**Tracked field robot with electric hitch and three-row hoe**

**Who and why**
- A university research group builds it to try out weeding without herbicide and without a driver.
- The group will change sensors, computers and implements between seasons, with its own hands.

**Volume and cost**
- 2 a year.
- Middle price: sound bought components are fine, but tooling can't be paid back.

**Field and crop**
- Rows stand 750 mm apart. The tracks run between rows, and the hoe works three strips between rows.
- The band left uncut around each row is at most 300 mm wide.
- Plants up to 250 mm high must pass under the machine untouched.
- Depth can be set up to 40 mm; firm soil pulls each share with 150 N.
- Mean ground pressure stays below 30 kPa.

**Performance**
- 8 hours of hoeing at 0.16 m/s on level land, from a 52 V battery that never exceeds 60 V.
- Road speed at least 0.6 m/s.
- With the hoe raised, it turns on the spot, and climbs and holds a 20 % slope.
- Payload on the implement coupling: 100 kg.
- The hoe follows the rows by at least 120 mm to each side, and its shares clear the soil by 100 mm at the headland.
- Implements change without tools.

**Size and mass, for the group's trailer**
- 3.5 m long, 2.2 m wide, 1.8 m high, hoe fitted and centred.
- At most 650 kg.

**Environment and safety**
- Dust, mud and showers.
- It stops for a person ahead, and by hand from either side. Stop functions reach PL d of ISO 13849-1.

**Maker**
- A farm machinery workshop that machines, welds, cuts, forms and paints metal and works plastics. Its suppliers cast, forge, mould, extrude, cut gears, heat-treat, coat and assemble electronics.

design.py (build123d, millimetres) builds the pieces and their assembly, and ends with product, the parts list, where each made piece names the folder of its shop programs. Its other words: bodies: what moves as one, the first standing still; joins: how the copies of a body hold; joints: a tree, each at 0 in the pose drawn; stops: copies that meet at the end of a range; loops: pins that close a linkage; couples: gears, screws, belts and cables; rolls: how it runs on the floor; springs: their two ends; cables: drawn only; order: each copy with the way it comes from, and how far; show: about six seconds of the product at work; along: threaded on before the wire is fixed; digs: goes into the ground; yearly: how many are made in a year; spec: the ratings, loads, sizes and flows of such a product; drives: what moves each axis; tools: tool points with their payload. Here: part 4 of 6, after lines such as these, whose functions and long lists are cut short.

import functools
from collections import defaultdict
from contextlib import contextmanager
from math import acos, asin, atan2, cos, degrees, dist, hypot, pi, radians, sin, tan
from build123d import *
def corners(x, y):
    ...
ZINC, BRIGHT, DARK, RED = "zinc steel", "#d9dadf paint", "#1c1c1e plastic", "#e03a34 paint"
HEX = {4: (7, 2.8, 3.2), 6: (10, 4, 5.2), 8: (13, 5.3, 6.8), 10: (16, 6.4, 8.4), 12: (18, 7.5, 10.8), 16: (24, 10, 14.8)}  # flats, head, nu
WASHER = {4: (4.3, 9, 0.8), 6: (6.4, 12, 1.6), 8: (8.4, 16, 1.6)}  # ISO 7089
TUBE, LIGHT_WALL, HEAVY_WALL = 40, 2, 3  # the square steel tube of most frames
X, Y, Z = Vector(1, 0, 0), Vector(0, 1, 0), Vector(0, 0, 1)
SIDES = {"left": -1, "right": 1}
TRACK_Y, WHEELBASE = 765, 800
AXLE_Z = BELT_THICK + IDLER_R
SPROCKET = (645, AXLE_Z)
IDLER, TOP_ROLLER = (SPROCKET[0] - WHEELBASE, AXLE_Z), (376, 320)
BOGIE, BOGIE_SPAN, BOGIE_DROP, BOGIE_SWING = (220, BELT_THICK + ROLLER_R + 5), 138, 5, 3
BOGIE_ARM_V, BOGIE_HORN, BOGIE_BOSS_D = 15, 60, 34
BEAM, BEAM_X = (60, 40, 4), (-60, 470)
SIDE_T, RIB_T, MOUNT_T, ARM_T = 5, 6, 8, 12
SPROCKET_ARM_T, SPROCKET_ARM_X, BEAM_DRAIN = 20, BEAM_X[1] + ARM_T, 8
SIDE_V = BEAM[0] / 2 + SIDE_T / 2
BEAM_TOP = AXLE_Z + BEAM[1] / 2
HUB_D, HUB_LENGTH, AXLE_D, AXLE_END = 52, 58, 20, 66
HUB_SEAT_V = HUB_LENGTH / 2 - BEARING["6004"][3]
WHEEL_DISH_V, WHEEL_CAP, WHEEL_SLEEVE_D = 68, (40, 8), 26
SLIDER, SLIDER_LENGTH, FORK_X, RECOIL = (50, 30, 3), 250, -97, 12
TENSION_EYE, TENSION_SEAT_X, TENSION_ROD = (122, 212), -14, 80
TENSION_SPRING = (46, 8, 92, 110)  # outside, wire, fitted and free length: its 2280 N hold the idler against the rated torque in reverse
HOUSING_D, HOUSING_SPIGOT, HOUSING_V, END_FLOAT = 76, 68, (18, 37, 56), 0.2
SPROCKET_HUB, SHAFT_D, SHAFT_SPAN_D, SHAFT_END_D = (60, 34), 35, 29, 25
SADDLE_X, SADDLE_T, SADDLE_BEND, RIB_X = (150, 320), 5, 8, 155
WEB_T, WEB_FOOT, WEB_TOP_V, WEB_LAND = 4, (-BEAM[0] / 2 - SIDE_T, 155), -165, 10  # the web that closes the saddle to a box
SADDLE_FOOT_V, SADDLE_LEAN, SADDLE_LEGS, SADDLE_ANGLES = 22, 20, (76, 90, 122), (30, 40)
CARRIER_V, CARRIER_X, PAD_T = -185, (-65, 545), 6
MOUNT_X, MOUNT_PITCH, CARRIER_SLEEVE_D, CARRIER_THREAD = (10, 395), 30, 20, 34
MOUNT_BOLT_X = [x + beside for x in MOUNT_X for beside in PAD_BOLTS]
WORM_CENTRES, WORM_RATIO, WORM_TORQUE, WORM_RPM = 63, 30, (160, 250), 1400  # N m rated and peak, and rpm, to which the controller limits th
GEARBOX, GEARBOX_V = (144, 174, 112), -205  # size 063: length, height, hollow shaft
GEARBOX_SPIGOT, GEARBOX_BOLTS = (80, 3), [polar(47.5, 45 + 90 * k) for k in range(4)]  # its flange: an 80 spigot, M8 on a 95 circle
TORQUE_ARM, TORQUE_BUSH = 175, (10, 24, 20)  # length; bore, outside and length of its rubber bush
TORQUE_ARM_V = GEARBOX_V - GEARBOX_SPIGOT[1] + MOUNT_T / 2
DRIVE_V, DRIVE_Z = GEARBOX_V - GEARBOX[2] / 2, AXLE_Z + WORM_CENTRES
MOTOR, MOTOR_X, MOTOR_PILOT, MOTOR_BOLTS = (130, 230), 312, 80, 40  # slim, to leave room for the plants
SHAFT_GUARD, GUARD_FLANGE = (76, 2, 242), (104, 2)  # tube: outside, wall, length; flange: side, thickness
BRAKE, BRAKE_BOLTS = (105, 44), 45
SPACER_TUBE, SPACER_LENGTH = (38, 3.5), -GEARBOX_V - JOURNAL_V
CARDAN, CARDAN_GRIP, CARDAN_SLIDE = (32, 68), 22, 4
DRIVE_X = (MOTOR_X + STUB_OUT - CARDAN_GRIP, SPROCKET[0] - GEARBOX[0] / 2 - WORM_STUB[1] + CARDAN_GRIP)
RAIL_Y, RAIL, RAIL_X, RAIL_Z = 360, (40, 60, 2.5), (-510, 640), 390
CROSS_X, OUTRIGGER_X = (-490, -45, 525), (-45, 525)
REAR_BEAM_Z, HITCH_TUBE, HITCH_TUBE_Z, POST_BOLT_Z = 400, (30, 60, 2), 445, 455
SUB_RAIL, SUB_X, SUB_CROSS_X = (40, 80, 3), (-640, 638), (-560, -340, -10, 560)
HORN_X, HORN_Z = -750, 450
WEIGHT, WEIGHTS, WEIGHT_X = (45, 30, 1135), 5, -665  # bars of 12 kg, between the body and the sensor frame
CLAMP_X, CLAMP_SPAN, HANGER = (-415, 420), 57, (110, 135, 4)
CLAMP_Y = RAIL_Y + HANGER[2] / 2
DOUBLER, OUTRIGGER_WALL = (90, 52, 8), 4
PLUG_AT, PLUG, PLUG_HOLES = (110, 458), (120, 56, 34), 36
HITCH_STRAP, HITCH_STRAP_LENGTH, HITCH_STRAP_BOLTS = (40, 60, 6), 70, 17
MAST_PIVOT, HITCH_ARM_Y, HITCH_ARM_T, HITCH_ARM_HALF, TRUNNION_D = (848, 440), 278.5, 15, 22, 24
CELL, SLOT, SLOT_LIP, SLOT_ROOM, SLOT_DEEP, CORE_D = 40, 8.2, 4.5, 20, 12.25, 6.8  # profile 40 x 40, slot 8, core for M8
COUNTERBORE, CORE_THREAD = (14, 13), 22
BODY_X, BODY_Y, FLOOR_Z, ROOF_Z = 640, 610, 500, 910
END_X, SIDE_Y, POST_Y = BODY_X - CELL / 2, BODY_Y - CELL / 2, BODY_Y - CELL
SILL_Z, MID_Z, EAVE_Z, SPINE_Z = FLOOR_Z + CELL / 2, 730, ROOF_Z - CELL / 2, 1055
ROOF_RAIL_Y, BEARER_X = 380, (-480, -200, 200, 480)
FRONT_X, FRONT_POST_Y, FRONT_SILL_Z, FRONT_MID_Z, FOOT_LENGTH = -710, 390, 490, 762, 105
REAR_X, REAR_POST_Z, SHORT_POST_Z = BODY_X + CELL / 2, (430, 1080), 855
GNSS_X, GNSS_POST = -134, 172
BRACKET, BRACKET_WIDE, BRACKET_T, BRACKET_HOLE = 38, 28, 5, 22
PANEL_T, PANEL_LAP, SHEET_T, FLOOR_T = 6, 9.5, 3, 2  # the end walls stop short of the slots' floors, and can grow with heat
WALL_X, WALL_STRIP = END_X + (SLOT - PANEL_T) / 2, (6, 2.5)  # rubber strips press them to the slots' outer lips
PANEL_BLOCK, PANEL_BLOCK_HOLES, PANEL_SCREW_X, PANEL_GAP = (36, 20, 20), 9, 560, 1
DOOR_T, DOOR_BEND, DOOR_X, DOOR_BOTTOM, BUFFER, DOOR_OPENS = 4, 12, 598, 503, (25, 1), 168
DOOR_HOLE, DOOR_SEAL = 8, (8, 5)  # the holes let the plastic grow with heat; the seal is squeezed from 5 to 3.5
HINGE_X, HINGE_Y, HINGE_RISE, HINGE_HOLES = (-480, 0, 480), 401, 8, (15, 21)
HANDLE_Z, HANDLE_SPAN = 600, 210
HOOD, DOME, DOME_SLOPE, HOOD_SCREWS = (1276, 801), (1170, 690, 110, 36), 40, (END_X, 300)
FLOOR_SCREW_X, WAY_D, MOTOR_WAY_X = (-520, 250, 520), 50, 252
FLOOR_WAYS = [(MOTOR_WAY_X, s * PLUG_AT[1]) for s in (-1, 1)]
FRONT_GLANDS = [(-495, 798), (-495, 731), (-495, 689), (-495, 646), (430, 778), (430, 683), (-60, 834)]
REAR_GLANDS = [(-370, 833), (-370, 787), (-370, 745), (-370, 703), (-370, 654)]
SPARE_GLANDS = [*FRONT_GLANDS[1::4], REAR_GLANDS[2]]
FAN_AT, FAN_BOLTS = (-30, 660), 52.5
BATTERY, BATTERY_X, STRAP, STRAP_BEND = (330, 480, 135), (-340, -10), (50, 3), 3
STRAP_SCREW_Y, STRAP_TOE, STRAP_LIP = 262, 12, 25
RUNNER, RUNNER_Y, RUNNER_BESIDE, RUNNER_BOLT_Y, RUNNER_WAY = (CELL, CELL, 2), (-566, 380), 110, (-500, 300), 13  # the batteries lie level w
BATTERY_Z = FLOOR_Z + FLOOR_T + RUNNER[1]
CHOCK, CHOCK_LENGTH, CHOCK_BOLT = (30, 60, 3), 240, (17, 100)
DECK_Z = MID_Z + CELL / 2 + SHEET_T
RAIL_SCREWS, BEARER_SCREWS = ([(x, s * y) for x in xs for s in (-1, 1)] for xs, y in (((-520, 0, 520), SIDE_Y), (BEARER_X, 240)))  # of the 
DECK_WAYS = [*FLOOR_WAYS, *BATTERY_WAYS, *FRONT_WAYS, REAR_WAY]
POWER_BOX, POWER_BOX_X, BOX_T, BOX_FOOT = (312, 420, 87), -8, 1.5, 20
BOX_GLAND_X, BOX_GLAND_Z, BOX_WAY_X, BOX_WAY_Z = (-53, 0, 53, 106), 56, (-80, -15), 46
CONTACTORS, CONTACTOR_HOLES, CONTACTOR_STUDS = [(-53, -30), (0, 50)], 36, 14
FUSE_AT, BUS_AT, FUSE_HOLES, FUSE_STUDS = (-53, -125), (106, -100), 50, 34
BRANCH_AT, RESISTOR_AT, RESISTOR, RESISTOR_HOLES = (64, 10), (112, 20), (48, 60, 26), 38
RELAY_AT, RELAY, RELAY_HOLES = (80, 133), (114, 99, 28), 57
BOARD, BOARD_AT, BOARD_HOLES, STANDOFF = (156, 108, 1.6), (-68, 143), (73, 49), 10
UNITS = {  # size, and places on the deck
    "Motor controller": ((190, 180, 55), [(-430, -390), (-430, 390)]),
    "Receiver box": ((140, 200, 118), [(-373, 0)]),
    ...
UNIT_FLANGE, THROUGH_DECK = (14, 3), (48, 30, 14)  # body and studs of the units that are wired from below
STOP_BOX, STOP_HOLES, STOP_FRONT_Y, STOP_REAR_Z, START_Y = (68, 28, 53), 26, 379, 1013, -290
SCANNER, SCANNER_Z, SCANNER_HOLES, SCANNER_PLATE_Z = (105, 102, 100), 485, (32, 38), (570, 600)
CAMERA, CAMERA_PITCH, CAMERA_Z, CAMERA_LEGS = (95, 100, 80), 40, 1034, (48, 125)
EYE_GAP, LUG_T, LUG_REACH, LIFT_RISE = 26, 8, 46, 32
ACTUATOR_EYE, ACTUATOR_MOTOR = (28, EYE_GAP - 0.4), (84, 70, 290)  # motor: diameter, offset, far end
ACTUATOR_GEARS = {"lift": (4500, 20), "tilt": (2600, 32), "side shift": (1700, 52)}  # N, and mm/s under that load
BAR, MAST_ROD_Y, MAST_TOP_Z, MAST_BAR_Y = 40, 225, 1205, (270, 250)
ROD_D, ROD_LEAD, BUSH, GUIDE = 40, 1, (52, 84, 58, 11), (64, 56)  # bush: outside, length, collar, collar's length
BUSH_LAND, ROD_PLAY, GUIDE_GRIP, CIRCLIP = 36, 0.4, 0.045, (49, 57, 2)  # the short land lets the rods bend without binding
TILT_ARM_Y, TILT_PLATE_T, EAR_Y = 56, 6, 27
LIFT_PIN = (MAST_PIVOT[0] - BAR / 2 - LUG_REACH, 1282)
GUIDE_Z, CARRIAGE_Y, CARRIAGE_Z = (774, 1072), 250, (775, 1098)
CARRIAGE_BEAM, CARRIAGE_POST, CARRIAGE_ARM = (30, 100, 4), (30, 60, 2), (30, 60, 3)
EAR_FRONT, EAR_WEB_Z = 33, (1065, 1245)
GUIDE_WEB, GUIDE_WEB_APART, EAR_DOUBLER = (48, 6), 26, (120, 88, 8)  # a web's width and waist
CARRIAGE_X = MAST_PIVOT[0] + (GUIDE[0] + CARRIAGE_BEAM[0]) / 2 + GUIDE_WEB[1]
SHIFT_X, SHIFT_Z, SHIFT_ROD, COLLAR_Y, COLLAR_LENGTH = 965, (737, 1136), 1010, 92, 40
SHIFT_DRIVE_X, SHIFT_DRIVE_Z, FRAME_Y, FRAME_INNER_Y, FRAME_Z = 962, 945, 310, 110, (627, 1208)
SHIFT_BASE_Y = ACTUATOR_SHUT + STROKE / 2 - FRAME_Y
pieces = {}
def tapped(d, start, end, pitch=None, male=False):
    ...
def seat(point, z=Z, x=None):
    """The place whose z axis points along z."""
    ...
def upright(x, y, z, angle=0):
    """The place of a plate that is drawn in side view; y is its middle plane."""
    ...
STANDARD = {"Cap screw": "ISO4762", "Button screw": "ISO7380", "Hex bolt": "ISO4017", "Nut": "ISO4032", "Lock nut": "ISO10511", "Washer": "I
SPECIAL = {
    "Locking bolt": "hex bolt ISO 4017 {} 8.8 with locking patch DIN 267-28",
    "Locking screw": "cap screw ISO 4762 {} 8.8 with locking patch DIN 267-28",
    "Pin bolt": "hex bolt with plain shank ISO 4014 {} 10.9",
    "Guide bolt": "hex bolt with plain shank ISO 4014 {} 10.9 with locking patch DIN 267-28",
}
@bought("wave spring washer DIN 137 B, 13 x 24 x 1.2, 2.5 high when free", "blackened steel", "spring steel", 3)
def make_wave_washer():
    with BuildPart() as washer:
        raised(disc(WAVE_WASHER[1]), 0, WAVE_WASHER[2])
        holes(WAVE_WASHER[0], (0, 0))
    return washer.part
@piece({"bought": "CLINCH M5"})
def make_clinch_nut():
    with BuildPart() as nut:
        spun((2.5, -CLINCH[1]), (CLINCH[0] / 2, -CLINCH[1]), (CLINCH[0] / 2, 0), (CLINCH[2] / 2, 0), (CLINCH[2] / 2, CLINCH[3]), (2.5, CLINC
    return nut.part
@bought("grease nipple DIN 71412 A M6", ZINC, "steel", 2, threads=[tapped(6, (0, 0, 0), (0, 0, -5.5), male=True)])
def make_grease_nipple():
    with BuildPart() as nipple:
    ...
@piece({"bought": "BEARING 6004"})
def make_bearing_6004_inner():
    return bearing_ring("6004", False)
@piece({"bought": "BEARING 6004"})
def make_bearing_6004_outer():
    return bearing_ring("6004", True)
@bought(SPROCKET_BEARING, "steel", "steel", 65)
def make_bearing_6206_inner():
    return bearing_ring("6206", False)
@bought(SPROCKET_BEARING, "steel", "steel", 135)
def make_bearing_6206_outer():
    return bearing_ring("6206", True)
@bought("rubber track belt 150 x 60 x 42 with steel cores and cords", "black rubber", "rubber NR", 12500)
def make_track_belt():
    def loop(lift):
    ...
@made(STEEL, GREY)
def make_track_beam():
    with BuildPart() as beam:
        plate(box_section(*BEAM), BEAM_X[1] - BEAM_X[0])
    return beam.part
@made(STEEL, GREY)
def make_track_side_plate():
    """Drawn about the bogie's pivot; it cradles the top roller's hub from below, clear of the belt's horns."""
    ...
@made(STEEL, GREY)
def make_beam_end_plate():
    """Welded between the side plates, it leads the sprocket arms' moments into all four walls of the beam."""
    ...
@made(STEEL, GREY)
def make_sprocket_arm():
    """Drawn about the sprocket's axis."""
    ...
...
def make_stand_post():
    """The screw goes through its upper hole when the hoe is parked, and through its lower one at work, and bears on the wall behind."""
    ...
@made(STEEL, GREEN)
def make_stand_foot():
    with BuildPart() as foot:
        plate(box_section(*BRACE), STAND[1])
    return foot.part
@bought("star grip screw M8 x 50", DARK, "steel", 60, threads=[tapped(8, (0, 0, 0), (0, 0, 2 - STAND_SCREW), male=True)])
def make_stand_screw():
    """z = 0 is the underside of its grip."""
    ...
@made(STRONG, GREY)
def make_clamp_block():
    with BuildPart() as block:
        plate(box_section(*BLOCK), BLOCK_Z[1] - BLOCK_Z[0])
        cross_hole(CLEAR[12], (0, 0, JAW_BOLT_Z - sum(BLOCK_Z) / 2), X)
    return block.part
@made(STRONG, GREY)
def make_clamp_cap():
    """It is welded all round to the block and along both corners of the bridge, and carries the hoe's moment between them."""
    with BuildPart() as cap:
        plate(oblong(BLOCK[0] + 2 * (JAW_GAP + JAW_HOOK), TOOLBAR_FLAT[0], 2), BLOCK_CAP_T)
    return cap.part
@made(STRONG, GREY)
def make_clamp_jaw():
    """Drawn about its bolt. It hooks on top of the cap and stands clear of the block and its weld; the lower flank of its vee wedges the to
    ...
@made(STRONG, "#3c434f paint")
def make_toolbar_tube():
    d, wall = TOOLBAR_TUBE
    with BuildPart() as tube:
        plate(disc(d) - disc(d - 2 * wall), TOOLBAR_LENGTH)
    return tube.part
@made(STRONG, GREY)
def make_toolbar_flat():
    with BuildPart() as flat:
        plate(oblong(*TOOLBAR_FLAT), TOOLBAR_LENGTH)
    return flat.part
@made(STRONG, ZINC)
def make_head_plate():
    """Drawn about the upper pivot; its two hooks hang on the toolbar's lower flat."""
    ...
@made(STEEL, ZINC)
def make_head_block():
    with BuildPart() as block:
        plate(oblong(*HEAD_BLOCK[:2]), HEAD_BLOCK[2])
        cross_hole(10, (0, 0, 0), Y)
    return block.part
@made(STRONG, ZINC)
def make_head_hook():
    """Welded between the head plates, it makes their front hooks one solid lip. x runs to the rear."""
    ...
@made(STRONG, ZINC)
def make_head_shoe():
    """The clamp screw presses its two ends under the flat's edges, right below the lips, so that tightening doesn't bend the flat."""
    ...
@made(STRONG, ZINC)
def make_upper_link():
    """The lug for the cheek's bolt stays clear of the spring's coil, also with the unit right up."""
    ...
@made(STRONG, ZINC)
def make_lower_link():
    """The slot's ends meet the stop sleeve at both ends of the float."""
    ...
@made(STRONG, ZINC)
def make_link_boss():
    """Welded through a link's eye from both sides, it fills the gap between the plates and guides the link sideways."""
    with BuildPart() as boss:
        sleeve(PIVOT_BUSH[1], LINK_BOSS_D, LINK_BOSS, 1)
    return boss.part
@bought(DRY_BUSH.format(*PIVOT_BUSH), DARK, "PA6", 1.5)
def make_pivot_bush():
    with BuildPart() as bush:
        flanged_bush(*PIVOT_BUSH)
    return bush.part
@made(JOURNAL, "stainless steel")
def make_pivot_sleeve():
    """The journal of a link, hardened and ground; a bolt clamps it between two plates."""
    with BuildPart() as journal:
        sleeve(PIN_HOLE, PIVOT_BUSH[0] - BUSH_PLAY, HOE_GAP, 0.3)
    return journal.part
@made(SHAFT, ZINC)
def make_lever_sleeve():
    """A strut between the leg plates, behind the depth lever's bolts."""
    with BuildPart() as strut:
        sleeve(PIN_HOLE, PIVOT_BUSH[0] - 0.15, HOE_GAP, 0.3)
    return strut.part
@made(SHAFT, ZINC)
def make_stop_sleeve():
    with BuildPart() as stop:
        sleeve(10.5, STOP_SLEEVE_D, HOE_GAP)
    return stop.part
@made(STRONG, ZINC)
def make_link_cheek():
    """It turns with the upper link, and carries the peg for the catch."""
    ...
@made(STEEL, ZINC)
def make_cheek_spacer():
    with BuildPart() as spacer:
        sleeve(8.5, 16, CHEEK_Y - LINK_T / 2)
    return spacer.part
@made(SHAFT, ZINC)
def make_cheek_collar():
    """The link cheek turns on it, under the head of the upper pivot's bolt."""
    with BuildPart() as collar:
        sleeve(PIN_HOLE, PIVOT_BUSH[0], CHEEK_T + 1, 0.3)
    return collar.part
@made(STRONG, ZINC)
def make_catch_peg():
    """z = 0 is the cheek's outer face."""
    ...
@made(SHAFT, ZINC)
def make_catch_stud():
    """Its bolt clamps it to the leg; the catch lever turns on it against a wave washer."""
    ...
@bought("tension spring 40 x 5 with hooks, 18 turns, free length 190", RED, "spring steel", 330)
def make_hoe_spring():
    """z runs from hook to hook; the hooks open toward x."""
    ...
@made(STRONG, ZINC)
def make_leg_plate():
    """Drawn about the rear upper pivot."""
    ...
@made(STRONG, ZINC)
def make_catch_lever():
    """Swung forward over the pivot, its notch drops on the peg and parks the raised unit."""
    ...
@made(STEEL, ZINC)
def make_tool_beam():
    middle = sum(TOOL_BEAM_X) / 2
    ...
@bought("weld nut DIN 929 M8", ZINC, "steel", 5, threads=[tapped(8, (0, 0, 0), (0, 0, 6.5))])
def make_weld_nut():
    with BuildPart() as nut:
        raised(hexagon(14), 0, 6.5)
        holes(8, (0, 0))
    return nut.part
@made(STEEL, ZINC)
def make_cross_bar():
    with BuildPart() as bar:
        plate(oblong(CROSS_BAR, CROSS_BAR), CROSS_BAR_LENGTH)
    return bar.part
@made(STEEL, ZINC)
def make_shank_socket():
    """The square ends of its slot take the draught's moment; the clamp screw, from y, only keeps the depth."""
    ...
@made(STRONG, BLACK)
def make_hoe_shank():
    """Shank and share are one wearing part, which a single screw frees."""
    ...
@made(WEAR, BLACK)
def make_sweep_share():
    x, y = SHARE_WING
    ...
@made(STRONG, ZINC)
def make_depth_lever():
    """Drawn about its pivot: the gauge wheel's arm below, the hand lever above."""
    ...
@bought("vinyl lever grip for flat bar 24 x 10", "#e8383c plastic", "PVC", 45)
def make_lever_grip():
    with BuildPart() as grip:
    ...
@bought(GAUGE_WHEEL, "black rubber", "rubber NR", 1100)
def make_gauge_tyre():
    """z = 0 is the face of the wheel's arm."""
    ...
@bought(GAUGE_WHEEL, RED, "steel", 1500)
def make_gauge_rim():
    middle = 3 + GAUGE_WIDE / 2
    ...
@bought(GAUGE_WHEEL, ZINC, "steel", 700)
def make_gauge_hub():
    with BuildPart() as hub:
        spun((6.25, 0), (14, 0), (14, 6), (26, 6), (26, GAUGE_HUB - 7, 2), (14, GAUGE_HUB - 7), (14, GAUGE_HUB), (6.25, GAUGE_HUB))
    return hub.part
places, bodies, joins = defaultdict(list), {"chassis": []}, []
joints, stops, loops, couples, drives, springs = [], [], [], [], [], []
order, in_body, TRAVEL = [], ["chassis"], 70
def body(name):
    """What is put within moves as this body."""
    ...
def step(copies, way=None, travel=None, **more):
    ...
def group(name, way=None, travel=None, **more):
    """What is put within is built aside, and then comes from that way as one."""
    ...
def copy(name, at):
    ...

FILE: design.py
def put(name, at, way=None, travel=None, weld=(), press=(), glue=(), **more):
    """Places a copy, joins it to others, and adds its step to the order."""
    new = copy(name, at)
    for how, others in (("weld", weld), ("press", press), ("glue", glue)):
        joins.extend([new, other, how] for other in others)
    step([new], way, travel, **more)
    return new

def standard(name, point, axis, travel=None, **more):
    """A screw, nut or washer that bears at the point and comes from the axis."""
    kind, _, size = name.rpartition(" ")
    if kind in SPECIAL:
        d, length = map(int, size[1:].split("x"))
        plain = length - 2 * d - (6 if length <= 125 else 12) if kind in ("Pin bolt", "Guide bolt") else 0
        pieces[name] = {"bought": SPECIAL[kind].format(size), "finish": ZINC, "material": "steel", "threads": [tapped(d, (0, 0, -plain), (0, 0, -length), male=True)]}
    else:
        pieces[name] = {"bought": f"{STANDARD[kind]} {size}"}
    return put(name, seat(point, axis), axis, travel or int(size.partition("x")[2] or 20) + 5, **more)


def bolted(name, point, axis, grip):
    """A bolt with a lock nut at the far end of its grip."""
    bolt = standard(name, point, axis)
    return bolt, standard("Lock nut " + name.split()[-1].split("x")[0], Vector(point) - axis * grip, -axis)


def joint(name, kind, on, moves, at, axis, limits=None, **more):
    joints.append({"name": name, "type": kind, "on": on, "moves": moves, "at": list(at), "axis": list(axis), **({"range": list(limits)} if limits else {}), **more})


def dry_bushes(name, middle, length, boss):
    """A flanged bush is pressed into each end of a boss that lies along y."""
    for way in (-Y, Y):
        put(name, seat(middle + way * (length / 2), way), way, 25, press=[boss])


def bearing(number, point, axis, shaft_body, housing, travel=55):
    """A sealed ball bearing that is pressed in from the axis; its inner ring turns with the shaft."""
    outer = copy(f"Bearing {number} outer", seat(point, axis))
    with body(shaft_body):
        inner = copy(f"Bearing {number} inner", seat(point, axis))
    joins.append([outer, housing, "press"])
    step([outer, inner], axis, travel)
    return inner


# ================================================================ assembly: a track module
def twin_wheels(name, wheel, centre, out, hub):
    """Two wheels clamped on a live axle, in two bearings of the hub."""
    with body(name):
        axle = put("Wheel axle", seat(centre, out), out)
    for way in (out, -out):
        bearing("6004", centre + way * HUB_SEAT_V, way, name, hub)
    with body(name):
        for way in (Y, -Y):
            with group(f"{name} {'outer' if way == out else 'inner'} half", way, 50):
                core = put("Wheel sleeve", seat(centre + way * (HUB_LENGTH / 2), way))
                half = put(wheel, seat(centre + way * (HUB_LENGTH / 2), way), way, 50, press=[core])
            put("Wheel cap", seat(centre + way * WHEEL_DISH_V, way), way, 20)
            standard("Locking bolt M10x25", centre + way * (WHEEL_DISH_V + WHEEL_CAP[1]), way)
    joint(name, "hinge", in_body[-1], name, centre, -Y)
    return name, half


def carrier_tube(axis, way, owners, insert):
    """A tube along x, with a sleeve or a nut welded through it at each bolt."""
    tube = put("Carrier tube", seat(axis + X * (sum(CARRIER_X) / 2), X, Y), way, weld=owners)
    for x in MOUNT_BOLT_X:
        put(insert, seat(axis + Vector(x, 0, -TUBE / 2)), Z, weld=[tube])
    for x, end in zip(CARRIER_X, (-X, X)):
        put("Carrier lid", seat(axis + X * x - end * (SHEET_T / 2), X, Y), end, 15, weld=[tube])
    return tube


def track_frame(side, at, out):
    """The welded frame; gives the copies that the moving parts sit in."""
    side_view = lambda x, v, z: upright(*at(x, v, z))
    across = lambda x: seat(at(x, 0, BEAM_TOP), out.cross(Z), out)
    with group(f"{side} track frame"):
        beam = put("Track beam", seat(at(sum(BEAM_X) / 2, 0, AXLE_Z), X, Y))
        end = put("Beam end plate", seat(at(BEAM_X[1] + ARM_T / 2, 0, AXLE_Z), X, Y), X, weld=[beam])
        housings, plates = [], []
        for way in (1, -1):
            plates.append(put("Track side plate", side_view(BOGIE[0], way * SIDE_V, BOGIE[1]), out * way, weld=[beam, end]))
            arm = put("Sprocket arm", side_view(SPROCKET[0], way * (HOUSING_V[0] + SPROCKET_ARM_T / 2), AXLE_Z), X, weld=[end, plates[-1]])
            housings.append(put("Bearing housing", seat(at(SPROCKET[0], way * HOUSING_V[0], AXLE_Z), out * way), out * way, weld=[arm]))
        hub = put("Top roller hub", seat(at(TOP_ROLLER[0], 0, TOP_ROLLER[1]), out), out, weld=plates)
        ribs = [put("Motor plate", across(MOTOR_X + RIB_T / 2), Z, weld=[beam, plates[1]]), put("Saddle rib", across(RIB_X), Z, weld=[beam, plates[1]])]
        rise, inward = (out * -sin(radians(SADDLE_LEAN)) + Z * cos(radians(SADDLE_LEAN))), (out * -cos(radians(SADDLE_LEAN)) - Z * sin(radians(SADDLE_LEAN)))
        saddle = put("Saddle", seat(at(sum(SADDLE_X) / 2, *SADDLE_FOOT), inward, rise), Z, weld=[*ribs, beam])
        foot, top = (at((RIB_X + RIB_T / 2 + MOTOR_X) / 2, *point) for point in (WEB_FOOT, WEB_TOP))
        below = (top - foot).cross(out.cross(Z)).normalized() * -1
        put("Saddle web", seat((foot + top) / 2 + below * (WEB_T / 2), below, top - foot), below, 20, weld=[*ribs, plates[1], saddle])
        carrier = carrier_tube(at(0, CARRIER_V, SADDLE_TOP + TUBE / 2), Z, [saddle], "Carrier sleeve")
        put("Gearbox plate", side_view(SPROCKET[0], TORQUE_ARM_V + (TORQUE_BUSH[2] + MOUNT_T) / 2, AXLE_Z + TORQUE_ARM), X, weld=[carrier])
        for x in MOUNT_X:
            put("Track pad", seat(at(x, CARRIER_V, SADDLE_TOP + TUBE + PAD_T / 2)), Z, weld=[carrier])
    return beam, hub, housings


def bogie(side, at, out, beam):
    pivot, rollers = at(BOGIE[0], 0, BOGIE[1]), [at(BOGIE[0] + end * BOGIE_SPAN, 0, BOGIE[1] - BOGIE_DROP) for end in (-1, 1)]
    with body(f"{side} bogie") as name, group(name, -Z):
        with group(f"{side} bogie frame"):
            hubs = [put("Wheel hub", seat(centre, out), Z) for centre in rollers]
            arms = [put("Bogie arm", upright(*(pivot + way * BOGIE_ARM_V)), way, weld=hubs) for way in (out, -out)]
            boss = put("Bogie boss", seat(pivot - out * (BOGIE_BOSS / 2), out), out, weld=arms)
        dry_bushes("Bogie bush", pivot, BOGIE_BOSS, boss)
        with body("chassis"):
            put("Bogie sleeve", seat(pivot - out * (BEAM[0] / 2), out), out)
    bolted("Hex bolt M16x90", pivot + out * (BEAM[0] / 2 + SIDE_T), out, BEAM[0] + 2 * SIDE_T)
    joint(name, "hinge", "chassis", name, pivot, -Y, (-BOGIE_SWING, BOGIE_SWING))
    stops.extend({"joint": name, "at": end * BOGIE_SWING, "between": [arms[0], beam]} for end in (-1, 1))
    with body(name):
        return [twin_wheels(f"{side} {which} roller", "Roller wheel", centre, out, hub) for which, centre, hub in zip(("front", "rear"), rollers, hubs)]


def idler(side, at, out):
    """The idler's fork slides in the beam with its spring, which is preloaded on the bench; the open nuts on the eye bolt push both forward, by up to 25, to take up the belt."""
    rod = lambda x: at(x, 0, TENSION_EYE[1])
    centre, seat_x = at(IDLER[0], 0, AXLE_Z), TENSION_SEAT_X + TENSION_SPRING[2]
    pieces["Nut M12"] = {"bought": "ISO4032 M12"}
    with group(f"{side} tension rod", Z):
        put("Eye bolt", seat(rod(TENSION_EYE[0]), -X, Z))
        for x in (seat_x + 4 + HEX[12][2], seat_x + 4):
            put("Nut M12", seat(rod(x), X), -X, TENSION_ROD)
    for way in (out, -out):
        put("Eye spacer", seat(rod(TENSION_EYE[0]) + way * 7, way), Z)
    bolted("Hex bolt M12x90", rod(TENSION_EYE[0]) + out * (BEAM[0] / 2 + SIDE_T), out, BEAM[0] + 2 * SIDE_T)
    with group(f"{side} tensioner", -X, 270):
        with body(f"{side} idler fork") as fork, group(fork):
            end = put("Fork plate", seat(at(FORK_X + ARM_T / 2, 0, AXLE_Z), X, Y))
            put("Idler slider", seat(at(FORK_X + ARM_T + SLIDER_LENGTH / 2, 0, AXLE_Z), X, Y), X, weld=[end])
            pusher = put("Spring pusher", seat(rod(FORK_X + ARM_T), X), X, weld=[end])
            cheeks = [put("Fork cheek", upright(*(centre + way * BOGIE_ARM_V)), -X, weld=[end]) for way in (out, -out)]
            hub = put("Wheel hub", seat(centre, out), out, weld=cheeks)
        spring = put("Tension spring", seat(rod(TENSION_SEAT_X), X), X)
        cup = put("Spring seat", seat(rod(seat_x + 4), -X), X, 100)
        guide = standard("Guide bolt M12x120", rod(FORK_X), -X)
    joint(f"{side} recoil", "slide", "chassis", fork, centre, X, (0, RECOIL))
    stops.extend([{"joint": f"{side} recoil", "at": 0, "between": [end, guide]}, {"joint": f"{side} recoil", "at": RECOIL, "between": [pusher, cup]}])
    springs.append({"copy": spring, "from": [fork, list(rod(TENSION_SEAT_X))], "to": ["chassis", list(rod(seat_x))]})
    with body(fork):
        return twin_wheels(f"{side} idler", "Idler wheel", centre, out, hub)


def track_drive(side, at, out, housings):
    """Motor, brake, drive shaft, worm gearbox and sprocket."""
    axis, line = lambda v: at(SPROCKET[0], v, AXLE_Z), lambda x: at(x, DRIVE_V, DRIVE_Z)
    wheel, rotor = f"{side} sprocket", f"{side} rotor"
    put_key = lambda name, key, d, v, up: put(name, seat(axis(v) + Z * (up * (d / 2 - key[3])), Z * up, Y), Z * up, press=[shaft])
    with body(wheel):
        with group(wheel, X, 220):
            hub = put("Sprocket hub", seat(axis(-SPROCKET_HUB[1] / 2), out, Z))
            sprocket = put("Sprocket", upright(*axis(0)), out, weld=[hub])
        with group(f"{side} sprocket shaft", out, 400):
            shaft = put("Sprocket shaft", seat(axis(0), out, Z))
            for keyway in KEYWAYS[:2]:
                put_key("Key", *keyway)
    for way, housing, travel in zip((1, -1), housings, (55, 320)):
        with body(wheel):
            put("Sprocket spacer", seat(axis(way * SPROCKET_HUB[1] / 2), out * way), out * way, travel)
        bearing("6206", axis(way * HOUSING_V[1]), out * way, wheel, housing, travel)
    with body(wheel):
        put("Gearbox spacer", seat(axis(GEARBOX_V + SPACER_LENGTH / 2), out), -out, 280)
        put_key("Gearbox key", *KEYWAYS[2])
    anchor = axis(TORQUE_ARM_V) + Z * TORQUE_ARM
    with group(f"{side} gearbox", -out, 125):
        with body(wheel):
            gear = copy("Gearbox wheel", seat(axis(GEARBOX_V), -out, Z))
        case = copy("Gearbox case", upright(*axis(GEARBOX_V if out.Y > 0 else GEARBOX_V - GEARBOX[2])))
        with body(rotor):
            worm = copy("Gearbox worm", seat(line(SPROCKET[0] - GEARBOX[0] / 2), X, Z))
        step([case, gear, worm])
        arm = put("Torque arm", upright(*axis(TORQUE_ARM_V)), out)
        put("Torque bush", seat(anchor, out), out, press=[arm])
        for x, z in GEARBOX_BOLTS:
            standard("Locking bolt M8x20", axis(TORQUE_ARM_V + MOUNT_T / 2) + X * x + Z * z, out)
        with group(f"{side} shaft guard", -X):  # it hangs over the worm's shaft until the motor's bolts hold it
            flange = put("Guard flange", seat(line(MOTOR_X + RIB_T), X, Z))
            put("Shaft guard", seat(line(MOTOR_X + RIB_T), X, Z), X, weld=[flange])
    bolted("Hex bolt M10x45", anchor - out * (TORQUE_BUSH[2] / 2), -out, TORQUE_BUSH[2] + MOUNT_T)
    with body(wheel):
        for v, way in ((SHAFT_V[0] - 1, -out), (SHAFT_V[1] + 1, out)):
            put("Shaft cap", seat(axis(v), way), way)
            standard("Locking bolt M10x25", axis(v) + way * 5, way)
    pin = lambda x, cardan: put("Spring pin", seat(line(x) - Z * (CARDAN[0] / 2)), Z, 40, press=[cardan])
    with body(rotor):
        with group(f"{side} drive shaft", -X, 380):
            put("Drive shaft", seat(line(sum(DRIVE_X) / 2), X, Z))
            cardans = [put(name, seat(line(x), X * way, Z), X * -way) for name, x, way in zip(("Universal joint", "Sliding joint"), DRIVE_X, (1, -1))]
            for x, way, cardan in zip(DRIVE_X, (1, -1), cardans):
                pin(x + way * (CARDAN[1] - CARDAN_GRIP / 2), cardan)
        armature = copy("Motor rotor", seat(line(MOTOR_X), X, Z))
    stator = copy("Motor stator", seat(line(MOTOR_X), X, Z))
    step([stator, armature], -X)
    for y, z in corners(MOTOR_BOLTS, MOTOR_BOLTS):
        standard("Locking bolt M8x20", line(MOTOR_X + RIB_T + GUARD_FLANGE[1]) + Y * y + Z * z, X, 45)
    brake_at = seat(line(MOTOR_X - MOTOR[1]), -X, -Z)
    with body(rotor):
        pin(DRIVE_X[0] + CARDAN_GRIP / 2, cardans[0])
        brake_disc = copy("Brake disc", brake_at)
    step([copy("Brake magnet", brake_at), brake_disc], -X)
    for x, y in BRAKE_HOLES:
        standard("Locking screw M5x55", (brake_at * Pos(x, y, BRAKE[1])).position, -X)
    joint(f"{side} track", "hinge", "chassis", wheel, axis(0), -Y)
    joint(rotor, "hinge", "chassis", rotor, line(MOTOR_X), X)
    couples.append({"follows": rotor, "drive": f"{side} track", "ratio": WORM_RATIO, "between": [worm, gear], "unit": True})
    drives.append({"joint": f"{side} track", "by": [stator, armature], "rated": WORM_TORQUE[0], "peak": WORM_TORQUE[1], "speed": 6 * WORM_RPM / WORM_RATIO, "brake": True})
    return sprocket


def track(side):
    out = Y * SIDES[side]
    at = lambda x, v, z: X * x + out * (TRACK_Y + v) + Z * z
    with group(f"{side} track", out, 450):
        beam, hub, housings = track_frame(side, at, out)
        wheels = [*bogie(side, at, out, beam), idler(side, at, out), twin_wheels(f"{side} top roller", "Roller wheel", at(TOP_ROLLER[0], 0, TOP_ROLLER[1]), out, hub)]
        sprocket = track_drive(side, at, out, housings)
        belt = put("Track belt", upright(*at(SPROCKET[0], 0, AXLE_Z)), in_place="wound")  # an endless belt, worked on with the idler drawn back and the outer wheels off
    for x in MOUNT_BOLT_X:
        standard("Locking bolt M12x65", at(x, CARRIER_V, SADDLE_TOP), -Z)
    couples.extend({"follows": name, "drive": f"{side} track", "between": [wheel, sprocket], "belt": belt} for name, wheel in wheels)


# ================================================================ assembly: chassis
def chassis():
    lengthwise, crosswise = lambda *p: seat(p, X, Y), lambda *p: seat(p, -Y, X)
    with group("base frame"):
        members = [put("Base cross member", crosswise(x, 0, RAIL_Z), Z if x != CROSS_X[0] else None) for x in CROSS_X]
        rails = []
        for s in (-1, 1):
            rails.append(put("Base rail", lengthwise(sum(RAIL_X) / 2, s * RAIL_Y, RAIL_Z), Y * s, weld=members))
            doublers = [put("Outrigger doubler", upright(x, s * (OUTRIGGER_Y[0] + DOUBLER[2] / 2), RAIL_Z), Y * s, weld=rails[-1:]) for x in OUTRIGGER_X]
            arms = [put("Outrigger arm", seat((x, s * (sum(OUTRIGGER_Y) + DOUBLER[2]) / 2, OUTRIGGER_Z), Y * s, X), Y * s, weld=[root]) for x, root in zip(OUTRIGGER_X, doublers)]
            carrier = carrier_tube(Vector(0, s * (TRACK_Y + CARRIER_V), OUTRIGGER_Z), Y * s, arms, "Carrier nut")
            put("Plug shelf", seat((PLUG_AT[0], s * PLUG_AT[1], SHELF_TOP - SIDE_T / 2), Z, X * s), Z, weld=[rails[-1], carrier])
        beam = put("Rear beam", crosswise(RAIL_X[1] + RAIL[0] / 2, 0, REAR_BEAM_Z), X, weld=rails)
        tube = put("Hitch tube", crosswise(RAIL_X[1] + RAIL[0] + HITCH_TUBE[0] / 2, 0, HITCH_TUBE_Z), X, weld=[beam])
        for s in (-1, 1):
            put("Hitch arm", upright(MAST_PIVOT[0], s * HITCH_ARM_Y, MAST_PIVOT[1]), X, weld=[beam, tube])
            put("Hitch sleeve", seat((RAIL_X[1] + RAIL[0], s * SIDE_Y, POST_BOLT_Z), X), X, weld=[tube])
    for s in (-1, 1):
        put("Grease nipple", seat((MAST_PIVOT[0], s * HITCH_ARM_Y, MAST_PIVOT[1] - HITCH_ARM_HALF), -Z), -Z, 15)
        middle = crosswise(RAIL_X[1] + RAIL[0] + HITCH_TUBE[0] / 2, s * HITCH_STRAP_Y, HITCH_TUBE_Z)
        nuts = [((middle * Pos(mouth)).position, X if face == X else Z) for mouth, face in STRAP_NUTS]
        for mouth, face in nuts:
            put("Rivet nut", seat(mouth, face), face, 25, press=[tube])
        put("Hitch strap", middle * Pos(HITCH_STRAP_CORNER) * Rot(0, 0, 180), Z)
        for mouth, face in nuts:
            standard("Locking bolt M8x20", mouth + face * HITCH_STRAP[2], face)
    for side, s in SIDES.items():
        track(side)
        put("Motor plug", seat((PLUG_AT[0], s * PLUG_AT[1], SHELF_TOP)), Z)
        for end in (-1, 1):
            standard("Cap screw M5x12", (PLUG_AT[0], s * PLUG_AT[1] + end * PLUG_HOLES, SHELF_TOP + 5), Z, 50)
    with group("sub-frame", Z):
        members = [put("Battery bearer" if x in BATTERY_X else "Sub frame cross member", crosswise(x, 0, FLOOR_Z - TUBE / 2), Z if x != SUB_CROSS_X[0] else None) for x in SUB_CROSS_X]
        for s in (-1, 1):
            rail = put("Sub frame rail", lengthwise(sum(SUB_X) / 2, s * RAIL_Y, FLOOR_Z - SUB_RAIL[1] / 2), Y * s, weld=members)
            horn = put("Front horn", lengthwise((HORN_X + SUB_X[0]) / 2, s * RAIL_Y, HORN_Z), -X, weld=[rail])
            put("Carrier nut", seat((WEIGHT_X, s * RAIL_Y, HORN_Z + TUBE / 2), -Z), Z, weld=[horn])
            for x, z, tube in ((FRONT_X, HORN_Z + TUBE / 2, horn), (-END_X, FLOOR_Z, rail), (END_X, FLOOR_Z, rail)):
                put("Rivet nut", seat((x, s * RAIL_Y, z)), Z, 25, press=[tube])
            for x, y, tube in (*((x, RAIL_Y, rail) for x in FLOOR_SCREW_X), *((x, STRAP_SCREW_Y, members[SUB_CROSS_X.index(x)]) for x in BATTERY_X)):
                put("Small rivet nut", seat((x, s * y, FLOOR_Z)), Z, 25, press=[tube])
            for x in CLAMP_X:
                put("Hanger plate", upright(x, s * (RAIL_Y + (SUB_RAIL[0] + HANGER[2]) / 2), FLOOR_Z - 5 - HANGER[1] / 2), Y * s, weld=[rail])
    under = RAIL_Z - RAIL[1] / 2
    for x, y in ((x, s * CLAMP_Y) for x in CLAMP_X for s in (-1, 1)):
        put("Square bolt", seat((x, y, FLOOR_Z), Z, Y), Z, 190)
        put("Clamp plate", seat((x, y, under - 4), Z, Y), -Z, 45)
        for leg in (-1, 1):
            standard("Lock nut M10", (x, y + leg * CLAMP_SPAN / 2, under - 8), -Z, 35)


# ================================================================ assembly: body
def draw_up(middle, face, length=45):
    """The screw in a counterbored way through the profile whose middle is given."""
    return standard(f"Cap screw M8x{length}", Vector(middle) + face * (CELL / 2 - COUNTERBORE[1]), face, length + 20)


def hammer_nuts(spots, face, along):
    for spot in spots:
        put("Hammer nut", seat(spot, face, along), face, 15, turn={"at": list(spot), "axis": list(face), "angle": 90})


def slot_screws(spots, face, grip):
    for spot in spots:
        standard(f"Button screw M6x{12 if grip < 4 else 16 if grip < 7 else 20}", Vector(spot) + face * grip, face, 55)


def bracket(corner, a, b):
    """An angle bracket in the corner between two profiles that run along a and b."""
    corner = Vector(corner)
    for along, face in ((a, b), (b, a)):
        hammer_nuts([corner + along * BRACKET_HOLE], face, along)
    put("Angle bracket", seat(corner, a.cross(b), a), (a + b).normalized(), 30)
    for along, face in ((a, b), (b, a)):
        slot_screws([corner + along * BRACKET_HOLE], face, BRACKET_T)


def end_cap(point, way, bar):
    put("End cap", seat(point, way), way, 20, press=[bar])


def grommet(point, way, sheet):
    joins.append([put("Grommet", seat(point, way), way, 15), sheet, "snap"])


def across(x, z, flip=False):
    """The place of a profile along y: its own x points to the rear (flipped, to the front), its y up."""
    return seat((x, 0, z), Y if flip else -Y, -X if flip else X)


def along_side(y, z):
    """The place of a profile along x: its own x points outward."""
    return seat((0, y, z), X, Y if y > 0 else -Y)


def panel_blocks(s, edge):
    """The blocks on the sill (edge 0) or under the mid rail that a side panel is screwed to."""
    face = -Z if edge else Z
    for x in (x for x, which in PANEL_SCREWS if which == edge):
        origin, inward = Vector(x, s * SIDE_Y, HATCH_Z[edge]), X * (-1 if x > 0 else 1)
        foot = origin + inward * (2 * PANEL_BLOCK_HOLES)
        hammer_nuts([foot], face, X)
        put("Panel block", seat(origin, face, inward), face, 30)
        slot_screws([foot], face, BRACKET_T)


def lower_body():
    with group("body frame", Z):
        for end in (-1, 1):
            put("End sill", across(end * END_X, SILL_Z), Z if end > 0 else None)
        for s in (-1, 1):
            sill = put("Side sill", along_side(s * SIDE_Y, SILL_Z), Y * s)
            for end in (-1, 1):
                draw_up((end * END_X, s * SIDE_Y, SILL_Z), Y * s, 40)
                put("Corner post", seat((end * END_X, s * POST_Y, sum(POST_Z) / 2), Z, Y * s), Z)
                draw_up((end * END_X, s * (POST_Y - CELL / 2), SILL_Z), -Z)
            end_cap((-BODY_X, s * SIDE_Y, SILL_Z), -X, sill)
            put("Door buffer", upright(0, s * (BODY_Y + BUFFER[1] / 2), SILL_Z), Y * s, glue=[sill])
            panel_blocks(s, 0)
    for x, y in corners(END_X, RAIL_Y):
        draw_up((x, y, SILL_Z), Z)
    top = FLOOR_Z + FLOOR_T
    with group("floor", Z, 420):
        sheet = put("Floor", seat((0, 0, top - FLOOR_T / 2)))
        for spot in FLOOR_WAYS:
            grommet((*spot, top - FLOOR_T / 2), Z, sheet)
        for x, way in CHOCKS:
            put("Battery chock", seat((x, 0, top), Y * -way, X * way), Z)
            for s in (-1, 1):
                bolted("Button screw M6x14", (x + way * CHOCK_BOLT[0], s * CHOCK_BOLT[1], top + CHOCK[2]), Z, CHOCK[2] + FLOOR_T)
        for x in RUNNER_X:
            put("Battery runner", across(x, top + RUNNER[1] / 2) * Pos(0, 0, -sum(RUNNER_Y) / 2), Z)
            for y in RUNNER_BOLT_Y:
                standard("Button screw M6x14", (x, y, top + RUNNER[2]), Z, 55)
                standard("Lock nut M6", (x, y, FLOOR_Z), -Z)
    for spot in FLOOR_SCREWS:
        standard("Button screw M6x16", (*spot, top), Z)
    for x in BATTERY_X:
        put("Battery", seat((x, 0, BATTERY_Z)), Z, 400)
        for s in (-1, 1):
            put("Battery strap", seat((x, s * (STRAP_SCREW_Y + STRAP_TOE), top), Z, Y * -s), Z, 400)
    for spot in STRAP_SCREWS:
        standard("Button screw M6x20", (*spot, top + STRAP[1]), Z)
    with group("deck frame", Z, 170):
        for x in BEARER_X:
            put("Deck bearer", across(x, MID_Z), Z if x != BEARER_X[0] else None)
        for s in (-1, 1):
            put("Mid rail", along_side(s * SIDE_Y, MID_Z), Y * s)
            for x in BEARER_X:
                draw_up((x, s * SIDE_Y, MID_Z), Y * s)
            panel_blocks(s, 1)
    for s in (-1, 1):
        standard("Button screw M8x60", (-BODY_X, s * SIDE_Y, MID_Z), -X)
        face = s * (SIDE_Y + PANEL_BLOCK[1] / 2 + FLOOR_T)
        put("Side panel", upright(0, face - s * FLOOR_T / 2, sum(HATCH_Z) / 2), Y * s)
        for x, edge in PANEL_SCREWS:
            standard("Button screw M6x12", (x, face, PANEL_SCREW_Z[edge]), Y * s)
    for name, end in (("Front wall", -1), ("Rear wall", 1)):
        with group(name.lower(), Z, 360):
            wall = put(name, seat((end * WALL_X, 0, FLOOR_Z), X, Y))
            for s in (-1, 1):
                put("Wall strip", seat((end * (WALL_X - (PANEL_T + WALL_STRIP[1]) / 2), s * (POST_Y - CELL + SLOT_LIP - WALL_STRIP[0] / 2), sum(POST_Z) / 2), X, Y), X * -end, glue=[wall])
    fan = Vector(PANEL_T / 2 - WALL_X, *FAN_AT)
    put("Fan", seat(fan, X), Z, 280)
    for y, z in corners(FAN_BOLTS, FAN_BOLTS):
        standard("Washer M4", fan + Vector(-PANEL_T, y, z), -X)
        bolted("Button screw M4x40", fan + Vector(-PANEL_T - WASHER[4][2], y, z), -X, WASHER[4][2] + PANEL_T + 25)
    for end, glands in ((-1, FRONT_GLANDS), (1, REAR_GLANDS)):
        for spot in glands:
            mouth = seat((end * (WALL_X + PANEL_T / 2), *spot), X * end)
            gland = put("Cable gland", mouth, X * end, 20)
            put("Gland nut", seat((end * (WALL_X - PANEL_T / 2), *spot), X * -end), X * -end, 15)
            if spot in SPARE_GLANDS:
                put("Gland plug", mouth, X * end, 25, press=[gland])


def power_box():
    origin = Vector(POWER_BOX_X, 0, DECK_Z)
    on_floor = lambda x, y, lift=0: origin + Vector(x, y, BOX_T + lift)
    with group("power box", Z):
        tray = put("Power box tray", seat(origin + Vector(0, -POWER_BOX[1] / 2, POWER_BOX[2]), Y, -Z))
        for x, y in BOARD_SCREWS:
            put("Standoff", seat(origin + Vector(x, y, 0)), -Z, 15, press=[tray])
        put("Stop board", seat(origin + Vector(*BOARD_AT, STANDOFF)), Z)
        for x, y in BOARD_SCREWS:
            standard("Cap screw M3x8", origin + Vector(x, y, STANDOFF + BOARD[2]), Z)
        for out, xs in ((-Y, BOX_GLAND_X), (Y, BOX_GLAND_X[2:])):
            for x in xs:
                mouth = origin + Vector(x, 0, BOX_GLAND_Z) + out * (POWER_BOX[1] / 2)
                put("Cable gland", seat(mouth, out), out, 20)
                put("Gland nut", seat(mouth - out * BOX_T, -out), -out, 20)
        for x in BOX_WAY_X:
            grommet(origin + Vector(x, (POWER_BOX[1] - BOX_T) / 2, BOX_WAY_Z), Y, tray)
    for spot in CONTACTORS:
        put("Contactor", seat(on_floor(*spot)), Z, 100)
    for name, spot in (("Fuse holder", FUSE_AT), ("Bus bar", BUS_AT), ("Branch fuses", BRANCH_AT), ("Precharge resistor", RESISTOR_AT), ("Safety relay", RELAY_AT)):
        put(name, seat(on_floor(*spot)), Z, 100)
    for spot in BOX_SCREWS:
        standard("Cap screw M5x12", on_floor(*spot, 5), Z, 100)
    for spot in TRAY_SCREWS:
        standard("Cap screw M5x8", on_floor(*spot), Z)
    put("Power box cover", seat(origin - X * COVER_HALF), Z, 100)
    for spot in COVER_SCREWS:
        standard("Cap screw M5x8", on_floor(*spot), Z)


def deck():
    on_rails, on_bearers, inertial = ([Vector(x, y, DECK_Z - SHEET_T) for x, y in spots] for spots in (RAIL_SCREWS, BEARER_SCREWS, INERTIAL_SCREWS))
    hammer_nuts(on_rails, Z, X)
    hammer_nuts(on_bearers + inertial, Z, Y)
    with group("deck", Z, 140):
        sheet = put("Deck", seat((0, 0, DECK_Z - SHEET_T / 2)))
        for spot in DECK_NUTS:
            put("Clinch nut", seat((*spot, DECK_Z - SHEET_T), -Z), -Z, 10, press=[sheet])
    for spot in DECK_WAYS:
        grommet((*spot, DECK_Z - SHEET_T / 2), Z, sheet)
    slot_screws(on_rails + on_bearers, Z, SHEET_T)
    for name, (_, sites) in UNITS.items():
        for x, y in sites:
            put(name, seat((x, y, DECK_Z)), Z, 140)
        for spot in UNIT_SCREWS.get(name, ()):
            standard("Cap screw M5x10", (*spot, DECK_Z + UNIT_FLANGE[1]), Z)
    slot_screws(inertial, Z, SHEET_T + UNIT_FLANGE[1])
    (_, _, high), [(x, y)] = UNITS["Computer"]
    put("Router", seat((x + ROUTER_HOLES[0][0], y, DECK_Z + high)), Z)
    for i, j in ROUTER_HOLES:
        standard("Cap screw M5x12", (x + i, y + j, DECK_Z + high + UNIT_FLANGE[1]), Z)
    power_box()


def roof():
    with group("roof frame", Z):
        for s in (-1, 1):
            put("Roof rail", along_side(s * ROOF_RAIL_Y, EAVE_Z), Z if s > 0 else None)
        for name, end in (("Front eave", -1), ("Rear eave", 1)):
            bar = put(name, across(end * END_X, EAVE_Z, end < 0), X * end)
            for s in (-1, 1):
                draw_up((end * END_X, s * ROOF_RAIL_Y, EAVE_Z), X * end)
                end_cap((end * END_X, s * BODY_Y, EAVE_Z), Y * s, bar)
    for x, y in corners(END_X, SIDE_Y):
        draw_up((x, y, EAVE_Z), Z)
    put("Short post", seat((REAR_X, 0, sum(SHORT_Z) / 2)), X)
    bolted("Cap screw M8x90", (REAR_X + CELL / 2, 0, EAVE_Z), X, 2 * CELL)
    spots = [Vector(x, y, ROOF_Z) for x, y in HOOD_HOLES]
    hammer_nuts(spots[:4], Z, Y)
    hammer_nuts(spots[4:], Z, X)
    hood = put("Hood", seat((0, 0, ROOF_Z)), Z, 140)
    for spot in spots[:4]:
        standard("Washer M6", spot + Z * DOOR_T, Z)
    slot_screws(spots[:4], Z, DOOR_T + WASHER[6][2])
    for side, s in SIDES.items():
        door(side, Y * s, hood)
    slot_screws(spots[4:], Z, DOOR_T + 5)


def door(side, out, hood):
    """A side door swings up on three friction hinges, and rests past centre on the hood; magnetic tape keeps it shut."""
    pin = lambda x: X * x + out * HINGE_Y + Z * (ROOF_Z + DOOR_T + HINGE_RISE)
    axis = out.cross(Z)
    put("Door seal", upright(*(out * (HOOD[1] + DOOR_SEAL[1]) / 2 + Z * (ROOF_Z + DOOR_T - DOOR_SEAL[0] / 2))), Z, glue=[hood])
    with group(f"{side} door", Z):
        with body(f"{side} door") as name:
            sheet = put("Side door", seat(out * DOOR_EDGE + Z * ROOF_Z, Z, out))
            put("Door buffer", upright(*(out * (DOOR_FACE - BUFFER[1] / 2) + Z * SILL_Z)), -out, glue=[sheet])
            put("Door handle", seat(out * (DOOR_FACE + DOOR_T) + Z * HANDLE_Z, out), out)
            for end in (-1, 1):
                spot = X * (end * HANDLE_SPAN / 2) + out * DOOR_FACE + Z * HANDLE_Z
                standard("Washer M6", spot, -out)
                standard("Button screw M6x16", spot - out * WASHER[6][2], -out)
        for x in HINGE_X:
            fixed = copy("Hinge frame leaf", seat(pin(x), axis, out))
            with body(name):
                moving = copy("Hinge door leaf", seat(pin(x), axis, out))
                step([fixed, moving], Z)
                for beside in (-1, 1):
                    spot = X * (x + beside * HINGE_HOLES[0]) + out * (HINGE_Y + HINGE_HOLES[1]) + Z * ROOF_Z
                    standard("Button screw M6x20", spot + Z * (DOOR_T + 5), Z)
                    standard("Washer M6", spot, -Z)
                    standard("Lock nut M6", spot - Z * WASHER[6][2], -Z)
    joint(name, "hinge", "chassis", name, pin(0), axis, (0, DOOR_OPENS), holds_by=[fixed, moving])
    stops.append({"joint": name, "at": DOOR_OPENS, "between": [sheet, hood]})

def front_frame():
    at = lambda y, z: Vector(FRONT_X, y, z)
    for k in range(WEIGHTS):
        put("Front weight", across(WEIGHT_X, HORN_Z + TUBE / 2 + (k + 0.5) * WEIGHT[1]), -X)
    for s in (-1, 1):
        standard("Guide bolt M12x180", (WEIGHT_X, s * RAIL_Y, HORN_Z + TUBE / 2 + WEIGHTS * WEIGHT[1]), Z)
    with group("sensor frame", -X, 150):
        sill = put("Front sill", across(FRONT_X, FRONT_SILL_Z))
        put("Lower centre post", seat(at(0, sum(LOWER_POST_Z) / 2)), Z)
        draw_up(at(0, FRONT_SILL_Z), -Z)
        put("Front mid rail", across(FRONT_X, FRONT_MID_Z), Z)
        draw_up(at(0, FRONT_MID_Z), Z)
        put("Upper centre post", seat(at(0, sum(UPPER_POST_Z) / 2)), Z)
        for s in (-1, 1):
            y = s * FRONT_POST_Y
            foot = put("Front foot", seat(at(y, FRONT_SILL_Z) - X * ((CELL + FOOT_LENGTH) / 2), X), -X)
            draw_up(at(y, FRONT_SILL_Z), X)
            end_cap(at(y, FRONT_SILL_Z) - X * (CELL / 2 + FOOT_LENGTH), -X, foot)
            end_cap(at(s * BODY_Y, FRONT_SILL_Z), Y * s, sill)
            put("Front post", seat(at(y, sum(FRONT_POST_Z) / 2), Z, Y * s), Y * s)
            draw_up(at(y, FRONT_MID_Z), Y * s)
            for way in (-X, Y * s):
                bracket(at(y, FRONT_POST_Z[0]) + way * (CELL / 2), way, Z)
        top = put("Front top rail", across(FRONT_X, SPINE_Z), Z)
        for s in (-1, 1):
            draw_up(at(s * FRONT_POST_Y, SPINE_Z), Z)
        for z, way in ((LOWER_POST_Z[0], Z), (LOWER_POST_Z[1], -Z), (UPPER_POST_Z[0], Z), (UPPER_POST_Z[1], -Z)):
            bracket(at(-CELL / 2, z), -Y, way)
        for s, z, way in ((1, LOWER_POST_Z[1], -Z), (1, UPPER_POST_Z[0], Z), (-1, UPPER_POST_Z[0], Z)):
            bracket(at(s * (FRONT_POST_Y - CELL / 2), z), Y * -s, way)
    for s in (-1, 1):
        draw_up(at(s * RAIL_Y, FRONT_SILL_Z), Z)
    return top


def spine():
    for s in (-1, 1):
        put("Rear post", seat((REAR_X, s * SIDE_Y, sum(REAR_POST_Z) / 2), Z, Y * s), Y * s)
        standard("Cap screw M8x100", (REAR_X + CELL / 2, s * SIDE_Y, MID_Z), X)
        bolted("Hex bolt M8x80", (REAR_X + CELL / 2 + HITCH_TUBE[0], s * SIDE_Y, POST_BOLT_Z), X, CELL + HITCH_TUBE[0])
    top = SPINE_Z + CELL / 2
    with group("spine", Z):
        put("Spine", seat((sum(SPINE_X) / 2, 0, SPINE_Z), X, Y))
        put("Antenna post", seat((GNSS_X, 0, top + GNSS_POST / 2)), Z)
        draw_up((GNSS_X, 0, SPINE_Z), -Z)
        for way in (-X, X):
            bracket(Vector(GNSS_X, 0, top) + way * (CELL / 2), way, Z)
        put("Rear top rail", across(REAR_X, SPINE_Z), X)
        draw_up((REAR_X, 0, SPINE_Z), X)
    draw_up((FRONT_X, 0, SPINE_Z), -X)
    for s in (-1, 1):
        draw_up((REAR_X, s * SIDE_Y, SPINE_Z), Y * s)
        bracket((REAR_X, s * (SIDE_Y - CELL / 2), SHORT_Z[1]), Y * -s, -Z)
    bracket((REAR_X, -CELL / 2, SHORT_Z[1]), -Y, -Z)
    bracket((BODY_X, 0, SHORT_Z[1]), -X, -Z)
    antenna = seat((GNSS_X, 0, top + GNSS_POST))
    step([copy("Antenna adapter", antenna), copy("Antenna dome", antenna)], Z, 25)


def button(names, middle, face, along):
    spots = [Vector(middle) + along * (end * STOP_HOLES) for end in (-1, 1)]
    hammer_nuts(spots, face, along)
    step([copy(name, seat(Vector(middle) + face * (STOP_BOX[2] + 10) * (name == "Stop mushroom"), face, along)) for name in names], face)
    slot_screws(spots, face, BRACKET_T)


def sensors(top_rail):
    top, front = SPINE_Z + CELL / 2, FRONT_X - CELL / 2
    stop = ("Stop box base", "Stop box lid", "Stop mushroom")
    for s in (-1, 1):
        button(stop, (FRONT_X, s * STOP_FRONT_Y, top), Z, Y)
        button(stop, (REAR_X, s * BODY_Y, STOP_REAR_Z), Y * s, Z)
        end_cap((FRONT_X, s * (FRONT_POST_Y + CELL / 2), SPINE_Z), Y * s, top_rail)
    button(["Restart box"], (FRONT_X, START_Y, top), Z, Y)
    spots = [Vector(FRONT_X, y, top) for y in (-52, 52)]
    hammer_nuts(spots, Z, Y)
    base = put("Aerial plate", seat((FRONT_X, 0, top + SHEET_T / 2), Z, Y), Z)
    slot_screws(spots, Z, SHEET_T)
    aerial = [copy(name, seat((FRONT_X, 0, top + SHEET_T))) for name in ("Aerial magnet", "Whip aerial")]
    step(aerial, Z)
    joins.append([aerial[0], base, "magnet"])
    spots = [Vector(front, 0, z) for z in SCANNER_PLATE_Z]
    hammer_nuts(spots, -X, Z)
    with group("scanner", -X):
        back = Vector(front - BRACKET_T, 0, SCANNER_Z)
        step([copy("Scanner case", seat(back)), copy("Scanner hood", seat(back - Vector(SCANNER[0] - 50, 0, SCANNER[2] / 2), -Z))])
        put("Scanner plate", seat(back + X * (BRACKET_T / 2), X, Y), X)
        for y, z in corners(*SCANNER_HOLES):
            standard("Cap screw M5x12", back + Vector(BRACKET_T, y, z), X)
    slot_screws(spots, -X, BRACKET_T)
    spots, mount = [Vector(front, 0, CAMERA_Z - z) for z in CAMERA_FOOT], seat((front, 0, CAMERA_Z), -X, -Z)
    hammer_nuts(spots, -X, Z)
    put("Camera bracket", mount, -X)
    slot_screws(spots, -X, SHEET_T)
    spot = lambda along, lift: (mount * Pos(camera_point(CAMERA_ALONG + along, lift))).position
    up = spot(0, 1) - spot(0, 0)
    camera = seat(spot(0, SHEET_T), up, spot(1, 0) - spot(0, 0))
    step([copy("Camera case", camera), copy("Camera bezel", camera)], up)
    for along in (-20, 20):
        standard("Button screw M6x12", spot(along, 0), -up)
    return spot(-15, SHEET_T + CAMERA[2] / 2)


# ================================================================ assembly: hitch
sockets = {}  # where each actuator's cable plugs in, by the body that its rod moves


def actuator(base, tip, motor, base_pin, tip_pin, rod_body, way, travel=None):
    """Gives the tube and the rod of an actuator between two pins."""
    line = (Vector(tip) - Vector(base)).normalized()
    tube = copy("Actuator tube", seat(base, line, base_pin.cross(line)))
    housing = copy("Actuator housing", seat(base, line, motor))
    with body(rod_body):
        rod = copy("Actuator rod", seat(tip, line, tip_pin.cross(line)))
    step([tube, housing, rod], way, travel)
    sockets[rod_body] = (Vector(base) + line * (ACTUATOR_MOTOR[2] + 22) + motor * (ACTUATOR_MOTOR[1] - 22), line)
    return [tube, rod]


def pinned(point, axis, half, length, spacer=None, way=None):
    """A bolt through an actuator's eye, between cheeks whose outer faces lie half to each side."""
    for side in (axis, -axis) if spacer else ():
        put(spacer, seat(Vector(point) + side * (EYE_GAP / 2), side), way, 45)
    bolted(f"Pin bolt M12x{length}", Vector(point) + axis * half, axis, 2 * half)


def actuator_lugs(point, axis, root, owners):
    for side in (-1, 1):
        put("Actuator lug", seat(Vector(point) + axis * (side * (EYE_GAP + LUG_T) / 2), axis, root), -root, weld=owners)


def guide_bush(shoulder, way, holder):
    """A bush is pressed in to its collar, and a ring keeps it there."""
    bush = put("Guide bush", seat(shoulder, way), way, 90, press=[holder])
    joins.append([put("Retaining ring", seat(Vector(shoulder) + way * (CIRCLIP_Z[1] - CIRCLIP[2]), way, X), -way, 25), bush, "snap"])


def actuator_drive(name, pair, arm=None):
    """arm: the least lever, in metres, on which it turns a hinge."""
    force, speed = ACTUATOR_GEARS[name]
    load, rate = (round(force * arm), round(degrees(speed / 1000 / arm), 1)) if arm else (force, speed)
    drives.append({"joint": name, "by": pair, "rated": load, "peak": load, "speed": rate, "brake": True})


SHIFT_LINE = Vector(SHIFT_DRIVE_X, 0, SHIFT_DRIVE_Z)


def carriage():
    with body("carriage"), group("carriage", Z, 750):
        with group("carriage frame"):
            posts = [put("Carriage post", seat((CARRIAGE_X, s * (CARRIAGE_Y - CARRIAGE_POST[1] / 2), sum(CARRIAGE_Z) / 2)), Y if s > 0 else None) for s in (-1, 1)]
            sleeves = {}
            for way, z, guide_z, rod_z in zip((-Z, Z), CARRIAGE_Z, GUIDE_Z, SHIFT_Z):
                beam = put("Carriage beam", across(CARRIAGE_X, z), way, weld=posts)
                for s in (-1, 1):
                    webs = [put("Guide web", seat((MAST_PIVOT[0], s * MAST_ROD_Y, guide_z + end * GUIDE_WEB_APART / 2)), -X, weld=[beam]) for end in (-1, 1)]
                    sleeves[s * MAST_ROD_Y, guide_z] = put("Guide sleeve", seat((MAST_PIVOT[0], s * MAST_ROD_Y, guide_z - GUIDE[1] / 2)), -X, weld=webs)
                    web = put("Collar web", seat((SHIFT_X, s * COLLAR_Y, rod_z), X.cross(way), X), X, weld=[beam])
                    put("Rod collar", seat((SHIFT_X, s * COLLAR_Y - COLLAR_LENGTH / 2, rod_z), Y, way), X, weld=[web])
            doubler = put("Ear doubler", seat((CARRIAGE_X - (CARRIAGE_BEAM[0] + EAR_DOUBLER[2]) / 2, 0, CARRIAGE_Z[1]), X, Y), -X, weld=[beam])
            ears = [put("Lift ear", upright(LIFT_PIN[0], s * EAR_Y, LIFT_PIN[1]), -X, weld=[doubler]) for s in (-1, 1)]
            put("Ear web", seat((LIFT_PIN[0] - EAR_FRONT + SIDE_T / 2, 0, sum(EAR_WEB_Z) / 2), X, Y), -X, weld=ears)
            arm = put("Carriage arm", seat((CARRIAGE_X, sum(CARRIAGE_ARM_Y) / 2, SHIFT_DRIVE_Z), Y), Y, weld=posts[1:])
            actuator_lugs(SHIFT_LINE + Y * SHIFT_BASE_Y, Z, -X, [arm])
        for (y, z), holder in sleeves.items():
            guide_bush((MAST_PIVOT[0], y, z + GUIDE[1] / 2), Z, holder)
